Hand-over after the visit to a merchant who supplies plumbing and heating fitters.

They want a 90 degree press elbow that joins two 16 mm plastic pipes, for drinking water and heating. Most end up behind plaster, so a joint is made once and must stay tight for good, through hot and cold cycles. Volume is 500,000 a year.

**Pipe.** PE-X and multilayer, 16 x 2.2 mm, to EN ISO 15875 and EN ISO 21003. It measures 16.0 to 16.3 mm outside. The bore is nominally 11.6 mm, but comes down to 10.8 mm with the thickest wall. They want all of it to go in by hand. Fitters cut it square and do nothing else: no calibrating, chamfering or expanding.

**Tool.** Fitters own powered press tools of up to 32 kN, whose jaws close radially round the fitting's end. The jaw's profile can be made to suit us.

**On site**
- The elbow arrives as one unit, with nothing loose to lose.
- The pipe must stay put while the fitter reaches for the tool.
- He must see that the pipe is fully home, before and after pressing.
- A forgotten joint must leak in the pressure test, even if the pipe is a tight fit.

**Ratings**
- 10 bar at 70 °C, with short faults to 95 °C; cold test at 15 bar.
- 300 N of pull on either pipe.
- 9 mm clear bore throughout, so that it doesn't throttle the run.

**Size as delivered**
- No more than 42 mm from the crossing of the axes to either end, and 28 mm across the ends, to suit their wall chases.
- No more than 70 g, because they sell bags of a hundred and want them under 7 kg.

# The design

**Sealing on a pipe that nobody prepares**

The load cases come first. At the cold test, 15 bar over the pipe's whole section gives 1.5 MPa x 201 mm² = 302 N, so the test and the 300 N pull are practically one case. Heat and time are harder, because the pipe's plastic relaxes and whatever squeezes it has to stay closed.

The usual answer is an O-ring on an inner tube, with a metal sleeve crimped outside. A 1.5 mm cord squeezed to 1.1 mm inside an 11.6 mm pipe needs a groove floor of 9.4 mm. Even with a turned wall of 0.8 mm, that leaves a bore of 7.8 mm. A square-cut, unchamfered pipe can also cut or drag the O-ring. Expanding the pipe over a larger tube would give a better bore, but the brief rules it out.

So I squeeze the pipe's own liner onto a ribbed support sleeve. Its ribs measure 11.2 mm, which goes freely into nominal pipe. Outside the pipe stands a slotted plastic cone, and a brass press ring slides over the cone to close it. The tool closes radially, so I give the parts two facing slopes: a 45 degree back on the cone's flange and a chamfer on the press ring. The jaw draws them together. The ring's chamfer is 2.2 mm high and 1.9 mm long, so 3.4 mm of axial travel takes about 3.4 / (1 + 0.86) = 1.8 mm of jaw closure on the radius. The chamfer has room for that, and the rims stay at 24.4 and 25.0 mm.

**A ring that must not creep back**

A plain taper is the obvious cone. Wet polyamide may have a friction of only 0.1, which locks below 5.7 degrees. At 5 degrees, closing by 0.8 mm on the radius takes 9.1 mm of stroke, and the leg grows from 37 to 42.7 mm. That is over the limit.

I use ramps of 20 degrees instead, each followed by a parallel dwell. The first 2.2 mm of travel close the cone, and the last 1.2 mm run on the dwells, which cannot push the ring back. One step would close fully over only that 1.2 mm, so there are two. The cone then closes by 0.7 to 0.85 mm over the 4.0 mm where the three ribs stand. If ring and cone were rigid, 1.8 to 1.95 mm would remain for the 2.2 mm wall, a squeeze of a tenth to a fifth.

The cone loses 2π x 0.85 = 5.3 mm of circumference. Four slots, each 1.4 mm wide at the bore, provide 5.6 mm. They stop 2.4 mm short of the tip, which hardly closes.

The clamping ring carrying this cone is moulded in PA6. Between flange and cone are four windows and four bridges. The pipe stops on a plastic ledge 0.2 mm beyond the bronze, so its cut end never touches metal. Recesses 0.8 mm deep in the flange keep the pipe's end visible once the press ring has closed the windows. Four slender ribs on a 16.0 mm circle centre the pipe and rub on it.

**Holding plastic in bronze**

The sleeve could be one piece with the body. That would need no joint between them, and a thinner metal wall could have won back the 9 mm bore. But each leg of the casting would then carry a slender tube 14.8 mm longer than the neck, cast thick and turned down to ribs, a million times a year. Turned that thin, sand-cast bronze can also be porous. I mould the sleeve in PPSU, which stands the hot water, but its thick wall misses the 9 mm bore.

It then needs its own seal and anchor. Two lands on its root, 11.1 and 10.7 mm, press into seats of 11.0 and 10.6 mm. With the lands held to +0.06/-0.04 mm and the seats to H7, every pair is at least 0.04 mm tight. Water pressure widens the root and tightens it further. But from 95 to 5 °C PPSU shrinks about 0.04 mm more than bronze here, so lands that have relaxed hot can come loose cold. The steel sleeves asked for below shrink about as much as bronze, but their new root seal must also stay tight from hot to cold. The sleeve's collar lies in a pocket, and the body's rim is rolled over it. That lip bears on 15.6 mm², so 300 N gives 19 MPa.

Pipes also get bent. The sleeve's wall is therefore full, 11.2 over 8.5 mm, up to just short of the cone: 92 mm³ x 70 MPa = 6.4 Nm at first yield. Grooved to 10.7 mm there, it would yield at 5.1 Nm.

The body is phosphor bronze, sand cast round a core. Drilling it from bar would leave two bores meeting at a sharp corner, while the core gives a rounded bend. I allow a cast wall of 2.5 mm, so the 13 mm bend has an 8 mm waterway. A 14 mm bend would give 9 mm there, but the sleeves would still throttle the run.

**Making and assembling half a million**

The casting parts in the plane of the bend, and the seam is ground to a low strip. Each leg's neck, groove and socket are cut in one chucking, which keeps them concentric.

Both plastic pieces are injection moulded. The sleeve's ribs are formed by two slides, whose seams are sunk in two flats 0.05 mm deep. Those flats are also the leak path of an unpressed joint. The sleeve's root has no seam, because it seals. In the clamping ring, the core pins meet at the catch, so nothing is stripped off an undercut.

The press ring is turned from C360 brass tube. It stays outside the water. Its tapered waist saves about 5 g a ring; without it, the elbow would weigh about 69 g, with nothing in hand. There are no bought parts.

For assembly, I press a sleeve into the body and roll the rim over its collar. The moisture-conditioned clamping ring snaps into the neck's groove. The press ring goes on wide end first, until a bead on the cone's tip clicks into its bore. Then the other leg follows.

**What holds and what does not**

- **Length, 42 mm:** met, 37.0 mm. The further closing asked for below lengthens each ramp and the stroke by 0.3 / tan 20° = 0.8 mm. The leg grows by two ramps and twice the stroke's share, to 37.0 + 4 x 0.8 = 40.2 mm.
- **Diameter, 28 mm:** met, 25.0 mm over the press ring's back rim. With both steps 0.3 mm higher it becomes 25.0 + 4 x 0.3 = 26.2 mm.
- **Mass, 70 g:** met by estimate only as modelled, about 59 g: body 29, press rings 24, plastics 6. With the changes below it is missed: I estimate 4.2 g for a steel sleeve instead of 1.1 g, 1 g more for the wider bend and 3 g more for each longer, wider press ring, so 59 + 6 + 1 + 6 = 72 g. The press rings' waist must be cut closer to their stepped bore, and their strength and the mass worked out again.
- **One unit:** to be tested; a light grip and the bead keep each press ring on, but their hold in a knocked bag isn't proved.
- **Square cut only:** to be tested; the sleeve's 11.0 mm tip leaves 0.6 mm in nominal pipe for an end that the cutter has squashed.
- **All pipe by hand:** missed in part. Outsides up to 16.3 mm clear the cone's 16.4 mm bore, but are up to 0.3 mm tight in the centring ribs, so the push is to be tested. Bores under 11.2 mm go on tight, and a 10.8 mm bore is narrower than the sleeve's 11.0 mm tip. The ribs must come down to 10.6 mm, with a slimmer tip, and the cone must close (11.2 - 10.6) / 2 = 0.3 mm further on the radius, for which its slots, the stroke, the press ring's chamfer and the bridges, already near yield, have to be worked out again. The model below still lacks all this, the wider bore with its steel sleeves and new root seal, and the press rings' closer-cut waist, and can't be released without them.
- **Clear bore, 9 mm:** missed. It is 8 mm in the bend and 8.5 mm in the sleeves. I estimate that pressing necks the sleeves to between 8.1 and 8.4 mm, and to 7.6 mm on pipe with a 2.5 mm wall. The sleeves must be turned from stainless steel and bored to 9 mm, which leaves (10.6 - 9.0) / 2 = 0.8 mm of wall at the ribs and 0.8 - 0.25 = 0.55 mm in the grooves, still to be checked under the squeeze, and the bend must grow to 14 mm. Steel lands won't seal as PPSU does, so the root's seal has to be worked out anew; the added weight is counted under mass.
- **Pipe's end visible:** met, over 2.4 mm before pressing and 0.8 mm after.
- **Pipe stays put:** to be tested, above all at 16.0 mm, where the centring ribs only just touch.
- **Forgotten joint leaks:** to be tested on tight pipe.
- **Press tool, 32 kN:** to be tested; I estimate 3 to 5 kN along the axis.
- **Pressure and heat:** to be tested. At 15 bar the bend sees only 1.5 x 8 / (2 x 2.5) = 2.4 MPa, so the seals decide. The bronze's approval for drinking water is also to be confirmed.
- **Pull, 300 N:** met by calculation in the sleeve and lip, with 300 / 33 = 9 MPa in the sleeve's grooves and 19 MPa under the lip, against 70 MPa for PPSU; the pipe's grip is to be tested, and whether the cast rim rolls over without cracking.
- **Tight for good:** to be tested through hot and cold cycles. Nothing latches the press ring; friction on the dwells alone keeps it home. Its brass stays under tension in damp plaster, so it must also pass a stress corrosion test or change to a resistant alloy.

Three more weak spots remain. The bridges have 45 mm² in all and carry an estimated 2 to 2.5 kN during pressing. That is 44 to 56 MPa, about the yield of conditioned PA6, so they must be widened into the windows. When the jaw opens, the press ring may spring back by up to 0.4 mm, so a good joint can show a hairline gap; the largest sound gap has to be measured and given to the fitters. And in bending, the sleeve's full wall starts to yield at 6.4 Nm, and its first groove at 5.1 Nm if the pipe round it doesn't share the load, before the pipe gives at an estimated 8.4 Nm. The steel sleeves must be sized to outlast the pipe, even in their grooves.

design.py (build123d, millimetres) builds the pieces and their assembly, and ends with product, the parts list, where each made piece names the folder of its shop programs. Its other words: bodies: what moves as one, the first standing still; joins: how the copies of a body hold; joints: a tree, each at 0 in the pose drawn; holds_by: the pair that keeps a setting, or hand, or load; stops: copies that meet at the end of a range; order: each copy with the way it comes from, and how far; show: about six seconds of the product at work; stands: false if it is held, hung or bolted down; set: formed after fitting; part_of: the larger machine; yearly: how many are made in a year; spec: the ratings, loads, sizes and flows of such a product; tolerances: datums, sizes and fits that matter, by piece.

FILE: design.py
"""90 degree press elbow for 16 mm PE-X and multilayer pipe, as delivered (unpressed)."""
from math import radians, tan

from build123d import *


PIPE_D, PIPE_BORE = 16.0, 11.6  # pipe 16 x 2.2 to EN ISO 21003 and EN ISO 15875
PLAY, END_PLAY, DRAFT, MOULD_R = 0.1, 0.3, tan(radians(0.5)), 0.4

# Elbow body; lengths run along a leg from the crossing of the axes
BEND_R, BEND_D = 8.8, 13.0
WATERWAY_D = 8.0
BAND_FOOT, BAND_Z, BAND_ANGLE = 9.4, 6.6, 72  # band and pads are alike on the far side
PAD_W, PAD_Z, CAST_R = 4.2, 7.3, 0.6
SEAM_W, SEAM_H = 1.4, 0.1  # the parting line, ground to a flat strip
STEP_AT, COLLAR_AT, COLLAR_D, BLEND_R = 9.5, 10.6, 14.2, 1.8
FLARE_AT, FLARE_ANGLE, NECK_D = 13.0, 35, 15.3
SPIGOT_D, NECK_END, NOSE_L = 14.6, 21.2, 0.8  # carries the flange, and ends just short of the pipe
GROOVE_AT, GROOVE_D, GROOVE_W = 17.4, 13.9, 1.5  # its back wall is the flange's seat
POCKET_D, POCKET_L = 12.8, 1.1  # takes the sleeve's collar
LIP_T, LIP_W, LIP_R = 0.7, 0.5, 0.4  # rolled over the collar, it takes the pipe's pull
SEATS, SEAT_D, SEAT_STEP, SEAT_L, SEAT_LEAD = 2, 11.0, 0.4, 3.0, 1.2  # the stepped socket, bored to H7

# Support sleeve; z = 0 is the back of its collar
SLEEVE_L, TIP_D, TIP_BORE = 16.6, 11.0, 10.0
SLEEVE_D, SLEEVE_BORE, TIP_L, TIP_LEAD = 10.7, 8.5, 2.5, 1.2
RIB_D = PIPE_BORE - 0.4  # goes freely into 16 x 2.2 pipe that is in the middle of its tolerance
RIBS, RIB_AT, RIB_PITCH, RIB_W, RIB_FLANK = 3, 6.2, 1.8, 0.4, 0.2  # where the cone closes most
BASE_L = 4.6  # the wall is full up to the cone, against the pipe's bending
LEAK_DEPTH = 0.05  # two flats, on which even a tight pipe leaks until it is pressed
TIGHT, SEAL_L = 0.1, 1.0  # a land seals on each seat, and the water presses it tighter
SEAL_LIMITS = [-0.04, 0.06]  # on a land's diameter, so that the smallest is still tight in the largest seat
STOP_D = POCKET_D - PLAY  # the collar
GATE_ROOM = 0.6  # between a flat on the collar and the pocket's wall, for a gate vestige up to 0.5 proud

# Clamping ring; z = 0 is the back of the flange
FLANGE_AT, FLANGE_D, FLANGE_L = 17.0, 24.4, 5.2
RIM_L, RIM_R, RIM_TAPER = 1.5, 0.6, 0.3
RECESS_DEPTH, RECESS_R, LAND_W = 0.8, 1.2, 8.4
WINDOW_H, BRIDGE_W, BRIDGE_D, BRIDGE_L = 1.6, 5.4, 19.6, 0.8
CREST_L, CREST_R = 0.9, 1.2
DIMPLE_R, DIMPLE_DEPTH, DIMPLE_ANGLE = 1.2, 0.3, 11  # alike in the other quarters
CONE_BORE = PIPE_D + 0.4  # takes pipe up to 16.3
SLOT_AT, SLOT_ANGLE = 4.4, 42  # each slot is 1.4 wide at the bore, and all but shut once pressed
SLOT_L = 7.4  # leaves an unbroken tip, which hardly closes
GATE_D, HOLLOW_W, HOLLOW_DEPTH, FLAT_DEPTH = 1.2, 2.2, 0.5, 0.15
CATCH_D, CATCH_LEAD = GROOVE_D + PLAY, 0.5  # snaps into the neck's groove
GUIDES, GUIDE_R, GUIDE_L = 4, 0.6, 4.0  # slender ribs that centre the pipe and rub on it

# Press ring; z = 0 is its back face
RING_L, STROKE = 11.4, 3.4
BACK_D, BACK_L = 25.0, 1.6
FRONT_D, FRONT_AT, FRONT_L, FACE_D = 24.0, 8.7, 0.8, 19.6
WAIST_BACK_D, WAIST_FRONT_D, WAIST_R = 23.0, 20.2, 0.6
MOUTH_D, MOUTH_CHAMFER, EDGE = 17.5, 0.3, 0.15  # the 16 mm pipe goes in here

# Cone and ring's bore: two ramps close the cone, and the stroke ends on the parallel dwell after each, which cannot drive the ring back
CLOSURE, RAMP_L, DWELL_L = 0.8, 2.2, 1.6  # closure on the radius
GRIP = 0.1  # takes the rattle out of the unpressed ring
BEAD = [(0, 0.8), (0.2, 0.6), (0.2, 0.4), (0, 0)]  # height, and distance from the cone's tip; it keeps the unpressed ring on

SLEEVE_AT = NECK_END - LIP_T - POCKET_L
GATE_FLAT = POCKET_D / 2 - GATE_ROOM
SOCKET_L = SEATS * SEAT_L
ROOT_L = SOCKET_L - END_PLAY
HOOK_AT = GROOVE_AT + GROOVE_W - PLAY - FLANGE_AT
PIPE_STOP = FLANGE_L - RECESS_DEPTH
CONE_AT = FLANGE_L + STROKE
CONE_END = FLANGE_L + RING_L  # flush with the mouth once pressed
RING_AT = FLANGE_AT + CONE_AT
RING_BORE = MOUTH_D + 4 * CLOSURE
TAPER_L = 2 * RAMP_L + DWELL_L
LEG = RING_AT + RING_L
LEGS = [Axis.X, Axis.Y]


def corners(sketch, *points):
    """The sketch's corners at these points."""
    return [sketch.vertices().sort_by_distance(p)[0] for p in points]


def along(leg, z=0):
    """A plane parallel to the bend's, with its x along this leg."""
    return Plane(origin=(0, 0, z), x_dir=leg.direction)


def stepped(d):
    """Radius and z along the cone or the ring's bore, from diameter d to the cone's tip."""
    wide, middle, narrow = (d / 2 - k * CLOSURE for k in range(3))
    bead = [(narrow + height, CONE_END - CONE_AT - back) for height, back in BEAD]
    return [(wide, 0), (middle, RAMP_L), (middle, RAMP_L + DWELL_L), (narrow, TAPER_L), *bead]


def socket():
    """Place along the leg and radius of the socket, from the collar's pocket inward: a lead-in and a seat, twice."""
    marks = [(k * SEAT_L + lead, SEAT_D - k * SEAT_STEP + wider) for k in range(SEATS) for lead, wider in ((0, SEAT_STEP), (SEAT_LEAD, 0))]
    return [(SLEEVE_AT - depth, d / 2) for depth, d in [(0, POCKET_D), *marks, (SOCKET_L, marks[-1][1])]]


def bend_path():
    with BuildLine() as path:
        FilletPolyline((COLLAR_AT, 0), (0, 0), (0, COLLAR_AT), radius=BEND_R)
    return path.line


def make_casting(neck_d, end):
    """The body's solid outside, with necks of this diameter and length."""
    collar = [(STEP_AT, BEND_D / 2 - 0.1), (COLLAR_AT, COLLAR_D / 2), (FLARE_AT, COLLAR_D / 2)]
    flare_end = FLARE_AT + (neck_d - COLLAR_D) / 2 / tan(radians(FLARE_ANGLE))
    with BuildPart() as casting:
        # Bend, with a flat band on each side and the seam between them
        with BuildSketch(Plane.YZ.offset(COLLAR_AT)) as section:
            Circle(BEND_D / 2)
            Trapezoid(BAND_FOOT, BAND_Z, BAND_ANGLE, align=(Align.CENTER, Align.MIN))
            mirror(about=Plane.XZ)
            fillet(section.vertices().filter_by(lambda v: abs(v.Y) > BEND_D / 4), CAST_R)
            Rectangle(BEND_D + 2 * SEAM_H, SEAM_W)
        sweep(path=bend_path())
        for leg in LEGS:
            # Collar, flare and neck
            with BuildSketch(along(leg)) as side:
                Polygon((BEND_R, 0), (BEND_R, collar[0][1]), *collar, (flare_end, neck_d / 2), (end, neck_d / 2), (end, 0), align=None)
                fillet(corners(side, *collar), BLEND_R)
            revolve(axis=leg)
            # The seam runs on over the collar
            with BuildSketch(along(leg)):
                add(Pos(0, SEAM_H) * side.sketch_local)
                mirror(about=Plane.XZ)
                Rectangle(2 * flare_end, COLLAR_D + 2 * SEAM_H, mode=Mode.INTERSECT)
            extrude(amount=SEAM_W / 2, both=True)
            # Marking pads
            with BuildPart() as pad:
                with BuildSketch(along(leg, PAD_Z)):
                    with Locations((COLLAR_AT, 0)):
                        RectangleRounded(PAD_W, PAD_W, CAST_R, align=(Align.MIN, Align.CENTER))
                extrude(amount=-1.5, taper=-45)
                fillet(pad.edges().group_by(Axis.Z)[-1], CAST_R)
                mirror(about=Plane.XY)
    return casting.part


def make_waterway(end):
    """The cored passage, which widens to the sleeves' bore."""
    with BuildPart() as waterway:
        with BuildSketch(Plane.YZ.offset(COLLAR_AT)):
            Circle(WATERWAY_D / 2)
        sweep(path=bend_path())
        for leg in LEGS:
            with BuildSketch(along(leg)):
                Polygon((COLLAR_AT, 0), (end, 0), (end, SLEEVE_BORE / 2), (FLARE_AT, SLEEVE_BORE / 2), (COLLAR_AT, WATERWAY_D / 2), align=None)
            revolve(axis=leg)
    return waterway.part


def make_turned_body(end):
    """The body with straight rims, which end here."""
    spigot, rim = SPIGOT_D / 2, POCKET_D / 2 + LIP_T
    groove = [(GROOVE_AT, NECK_D), (GROOVE_AT, GROOVE_D / 2), (GROOVE_AT + GROOVE_W, GROOVE_D / 2), (GROOVE_AT + GROOVE_W, spigot)]
    with BuildPart() as body:
        add(make_casting(NECK_D, end))
        add(make_waterway(end), mode=Mode.SUBTRACT)
        for leg in LEGS:
            with BuildSketch(along(leg)):
                # Groove, spigot and nose for the clamping ring
                Polygon(*groove, (NECK_END - NOSE_L, spigot), (NECK_END, rim), (end + 1, rim), (end + 1, NECK_D), align=None)
                # Pocket and socket for the sleeve
                Polygon((end, 0), (end, POCKET_D / 2), *socket(), (SLEEVE_AT - SOCKET_L, 0), align=None)
            revolve(axis=leg, mode=Mode.SUBTRACT)
    return body.part


def make_elbow_body():
    with BuildPart() as body:
        add(make_turned_body(NECK_END))
        # Each rim is rolled in to a lip
        for leg in LEGS:
            with BuildSketch(along(leg)):
                with Locations((NECK_END, POCKET_D / 2)):
                    Rectangle(LIP_T, LIP_W, align=Align.MAX)
            revolve(axis=leg)
            fillet(body.faces().sort_by(leg)[-1].outer_wire().edges(), LIP_R)
    return body.part


def make_sleeve_bore():
    """The sleeve's bore: drafted both ways from the end of the base, and flared at the tip."""
    wall = [(SLEEVE_BORE / 2 + abs(z - BASE_L) * DRAFT, z) for z in (-ROOT_L, BASE_L, SLEEVE_L - TIP_LEAD)]
    with BuildPart() as bore:
        with BuildSketch(Plane.XZ):
            Polygon((0, -ROOT_L), *wall, (TIP_BORE / 2, SLEEVE_L), (0, SLEEVE_L), align=None)
        revolve()
    return bore.part


def make_support_sleeve():
    r, seat, rib, tip_at = SLEEVE_D / 2, (SEAT_D + TIGHT) / 2, RIB_D / 2, SLEEVE_L - TIP_L
    lands = [(seat - k * SEAT_STEP / 2, -k * SEAT_L - SEAT_LEAD - z) for k in reversed(range(SEATS)) for z in (SEAL_L, 0)]
    root = [(seat - SEAT_STEP, -ROOT_L), *lands, ((SEAT_D + SEAT_STEP - PLAY) / 2, 0)]
    collar = [(STOP_D / 2 - 0.05, 0), (STOP_D / 2, POCKET_L), (rib, POCKET_L)]
    base = [(rib, BASE_L), (r, BASE_L + 2 * RIB_FLANK)]
    tip = [(r, tip_at - RIB_FLANK), (rib, tip_at), (rib, SLEEVE_L - TIP_LEAD), (TIP_D / 2, SLEEVE_L)]
    with BuildPart() as sleeve:
        with BuildSketch(Plane.XZ) as side:
            Polygon((0, -ROOT_L), *root, *collar, *base, *tip, (0, SLEEVE_L), align=None)
            fillet(corners(side, collar[-1]), MOULD_R)
            # Ribs, steep on the side that holds the pipe, with round roots
            with Locations([(r, RIB_AT + k * RIB_PITCH) for k in range(RIBS)]):
                Polygon((0, -RIB_FLANK), (rib - r, 0), (rib - r, RIB_W), (0, RIB_W + 2 * RIB_FLANK), align=None)
            fillet(side.vertices().filter_by(lambda v: abs(v.X - r) < 0.01 and v.Y > 0), MOULD_R)
        revolve()
        # Leak flats along base, ribs and tip, with the mould's seams sunk in them
        with BuildSketch(Plane.XY.offset(POCKET_L + 2 * MOULD_R)):
            with PolarLocations(rib - LEAK_DEPTH, 2, start_angle=90):
                Rectangle(1, RIB_D, align=(Align.MIN, Align.CENTER))
        extrude(amount=SLEEVE_L, mode=Mode.SUBTRACT)
        # Drafted flat on the collar, in which the gate is sunk
        with BuildSketch():
            with Locations((GATE_FLAT, 0)):
                Rectangle(1, STOP_D, align=(Align.MIN, Align.CENTER))
        extrude(amount=POCKET_L + MOULD_R, taper=1, mode=Mode.SUBTRACT)
        add(make_sleeve_bore(), mode=Mode.SUBTRACT)
    return sleeve.part


def make_clamping_bore():
    """The room in the clamping ring. It widens both ways from the catch, so that no core is undercut."""
    neck, spigot, seat_at = NECK_D / 2 + PLAY, (SPIGOT_D + PLAY) / 2, GROOVE_AT - FLANGE_AT
    mouth = CONE_BORE / 2 + (CONE_END - PIPE_STOP) * DRAFT
    seat = [(neck + PLAY, 0), (neck, seat_at), (SPIGOT_D / 2, seat_at)]
    catch = [(CATCH_D / 2, seat_at + CATCH_LEAD), (CATCH_D / 2, HOOK_AT), (spigot, HOOK_AT)]
    stop = [(spigot, PIPE_STOP), (CONE_BORE / 2, PIPE_STOP)]
    with BuildPart() as bore:
        with BuildSketch(Plane.XZ) as side:
            Polygon((0, 0), *seat, *catch, *stop, (mouth, CONE_END), (0, CONE_END), align=None)
            fillet(corners(side, stop[-1]), MOULD_R / 2)
            fillet(corners(side, seat[1], catch[-1]), PLAY)
        revolve()
        # Centring ribs, which fade out toward the mouth
        with Locations((0, 0, PIPE_STOP)), PolarLocations(PIPE_D / 2 + GUIDE_R, GUIDES):
            Cone(GUIDE_R, GUIDE_R / 2, GUIDE_L, align=(Align.CENTER, Align.CENTER, Align.MIN), mode=Mode.SUBTRACT)
    return bore.part


def make_openings():
    """A recess in the flange, a window, and a slot and a dimple in the cone, mirrored into the four quarters."""
    top, out, land, bridge = FLANGE_L + WINDOW_H, FLANGE_D / 2 + 1, LAND_W / 2, BRIDGE_W / 2
    foot, slope = (land + RECESS_DEPTH, PIPE_STOP), tan(radians(SLOT_ANGLE))
    with BuildPart() as openings:
        for plane, edge, mode in ((Plane.XZ, [(land, top)], Mode.ADD), (Plane.YZ, [(bridge, FLANGE_L), (bridge, top)], Mode.INTERSECT)):
            with BuildSketch(plane) as outline:
                Polygon(foot, (land, FLANGE_L), *edge, (out, top), (out, PIPE_STOP), align=None)
                fillet(corners(outline, foot), RECESS_R)
                fillet(corners(outline, *edge), MOULD_R)
            extrude(amount=out, both=True, mode=mode)
        # The slot has one flank along the slide's pull and one radial
        with BuildSketch(Plane.XY.offset(top)):
            Polygon((SLOT_AT / slope, SLOT_AT), (out, SLOT_AT - 2 * out * DRAFT), (out, out * slope), align=None)
        extrude(amount=SLOT_L)
        fillet(openings.edges().group_by(Axis.Z)[-1], MOULD_R)
        with Locations((0, 0, CONE_AT + DIMPLE_DEPTH)), PolarLocations(RING_BORE / 2 + DIMPLE_R - DIMPLE_DEPTH, 1, DIMPLE_ANGLE):
            Sphere(DIMPLE_R)
        mirror(about=Plane.XZ)
        mirror(about=Plane.YZ)
    return openings.part


def make_clamping_ring():
    rim, ramp = FLANGE_D / 2, FLANGE_L - RIM_L
    flange = [(rim - ramp, 0), (rim, ramp), (rim, PIPE_STOP), (rim - RIM_TAPER, FLANGE_L), (BRIDGE_D / 2, FLANGE_L)]
    cone = [(r, CONE_AT + z) for r, z in stepped(RING_BORE + GRIP)]
    swell = [(BRIDGE_D / 2, FLANGE_L + BRIDGE_L), (cone[0][0], CONE_AT - CREST_L)]
    with BuildPart() as ring:
        # Flange with its 45 degree ramp for the press jaw, bridges and cone
        with BuildSketch(Plane.XZ) as side:
            Polygon((0, 0), *flange, *swell, *cone, (0, CONE_END), align=None)
            fillet(corners(side, *swell), CREST_R)
            fillet(corners(side, flange[1]), RIM_R)
            fillet(corners(side, flange[0], flange[-1]), MOULD_R)
        revolve()
        add(make_openings(), mode=Mode.SUBTRACT)
        # Hollow for the gate, and opposite it a flat for the cavity's number
        with BuildSketch():
            with Locations((rim - HOLLOW_DEPTH, 0)):
                Polygon((0, -HOLLOW_W / 2), (1, -HOLLOW_W / 2 - 3), (1, HOLLOW_W / 2 + 3), (0, HOLLOW_W / 2), align=None)
            with Locations((FLAT_DEPTH - rim, 0)):
                Rectangle(1, LAND_W, align=(Align.MAX, Align.CENTER))
        extrude(amount=FLANGE_L, mode=Mode.SUBTRACT)
        # The gate's pip
        with BuildSketch(Plane.YZ.offset(rim - HOLLOW_DEPTH)):
            with Locations((0, PIPE_STOP)):
                Circle(GATE_D / 2)
        extrude(amount=0.2)
        add(make_clamping_bore(), mode=Mode.SUBTRACT)
    return ring.part


def make_press_ring():
    back, front, mouth = BACK_D / 2, FRONT_D / 2, MOUTH_D / 2
    back_rim = [(back, 0), (back, BACK_L)]
    waist = [(WAIST_BACK_D / 2, BACK_L), (WAIST_FRONT_D / 2, FRONT_AT)]
    front_rim = [(front, FRONT_AT), (front, FRONT_AT + FRONT_L), (FACE_D / 2, RING_L), (mouth + MOUTH_CHAMFER, RING_L), (mouth, RING_L - MOUTH_CHAMFER)]
    with BuildPart() as ring:
        with BuildSketch(Plane.XZ) as side:
            Polygon(*back_rim, *waist, *front_rim, *reversed(stepped(RING_BORE)), align=None)
            fillet(corners(side, *waist), WAIST_R)
            chamfer(corners(side, (RING_BORE / 2, 0), *back_rim, front_rim[0]), EDGE)
        revolve()
    return ring.part


if __name__ == "__main__":
    body, sleeve, clamping_ring, press_ring = make_elbow_body(), make_support_sleeve(), make_clamping_ring(), make_press_ring()
    crossing = Pos(0, 0, LEG)
    down, across = crossing * Rot(180, 0, 0), crossing * Rot(0, 90, 0)
    assembly = Compound(children=[
        crossing * Rot(-90, 0, 0) * body,  # Elbow body-1
        down * Pos(0, 0, SLEEVE_AT) * sleeve,  # Support sleeve-1
        across * Pos(0, 0, SLEEVE_AT) * sleeve,  # Support sleeve-2
        down * Location((0, 0, FLANGE_AT), -65) * clamping_ring,  # Clamping ring-1
        across * Location((0, 0, FLANGE_AT), -120) * clamping_ring,  # Clamping ring-2
        down * Pos(0, 0, RING_AT) * press_ring,  # Press ring-1
        across * Pos(0, 0, RING_AT) * press_ring,  # Press ring-2
    ])

ENDS = {1: Vector(0, 0, -1), 2: Vector(1, 0, 0)}
SEALS = [(SEAT_D - k * SEAT_STEP, k * SEAT_L + SEAT_LEAD + SEAL_L / 2) for k in range(SEATS)]  # each seat's diameter, and its land's depth in the socket
product = {
    "name": "90 degree press elbow, 16 mm",
    "yearly": 500000,
    "pieces": {
        "Elbow body": {"folder": "elbow_body", "material": "phosphor bronze", "finish": "#7a6b50 cast bronze", "set": True},
        "Support sleeve": {"folder": "support_sleeve", "material": "PPSU", "finish": "black plastic"},
        # Moisture-conditioned before its catch is stretched over the spigot
        "Clamping ring": {"folder": "clamping_ring", "material": "PA6", "finish": "black plastic"},
        "Press ring": {"folder": "press_ring", "material": "brass C360", "finish": "brass"},
    },
    "bodies": {"elbow": ["Elbow body-1"], "ring 1": ["Press ring-1"], "ring 2": ["Press ring-2"]},
    "joins": [[f"{piece}-{n}", "Elbow body-1", how] for n in ENDS for piece, how in (("Support sleeve", "press"), ("Clamping ring", "snap"))]
    + [["Elbow body-1", f"Support sleeve-{n}", "stake"] for n in ENDS],
    # A press jaw drives each ring once, from the cone's bead to the flange; the cone closes under it for good, but is drawn open
    "joints": [{"name": f"press {n}", "type": "slide", "on": "elbow", "moves": f"ring {n}", "at": Vector(0, 0, LEG) + way * RING_AT, "axis": -way,
                "range": [0, STROKE], "holds_by": [f"Press ring-{n}", f"Clamping ring-{n}"]} for n, way in ENDS.items()],
    "stops": [{"joint": f"press {n}", "at": STROKE, "between": [f"Press ring-{n}", f"Clamping ring-{n}"]} for n in ENDS],
    "order": [{"put": ["Elbow body-1"]}] + [{"put": [f"{piece}-{n}"], "from": way, "travel": 25}
                                            for n, way in ENDS.items() for piece in ("Support sleeve", "Clamping ring", "Press ring")],
    "show": [{"move": {"press 2": STROKE}, "seconds": 3}, {"move": {"press 1": STROKE}, "seconds": 3}],
    "stands": False,  # its two pipes carry it
    "part_of": "water pipework",
    # Lands and seats are the only seal between sleeve and body
    "tolerances": {
        "Support sleeve": {"features": [{"at": [(d + TIGHT) / 2, 0, -depth], "size": SEAL_LIMITS} for d, depth in SEALS]},
        "Elbow body": {"features": [{"at": leg.direction * (SLEEVE_AT - depth) + Vector(0, 0, d / 2), "size": "H7"} for leg in LEGS for d, depth in SEALS]},
    },
    "spec": {
        "flows": [{"of": "drinking water", "bar": 10, "in": [0, 0, 2], "out": [LEG - 2, 0, LEG], "bore": 9}],
        # The cold test, and the pull on a pipe, put whole on both sleeve and cone, which really share it
        "loads": [{"in": copy, "bar": 15} for copy in ("Elbow body-1", "Support sleeve-1", "Support sleeve-2")]
        + [{"on": f"{piece}-{n}", "newtons": 300, "way": way, "at": Vector(0, 0, LEG) + way * (SLEEVE_AT + RIB_AT + RIB_PITCH)}
           for n, way in ENDS.items() for piece in ("Support sleeve", "Clamping ring")],
    },
}
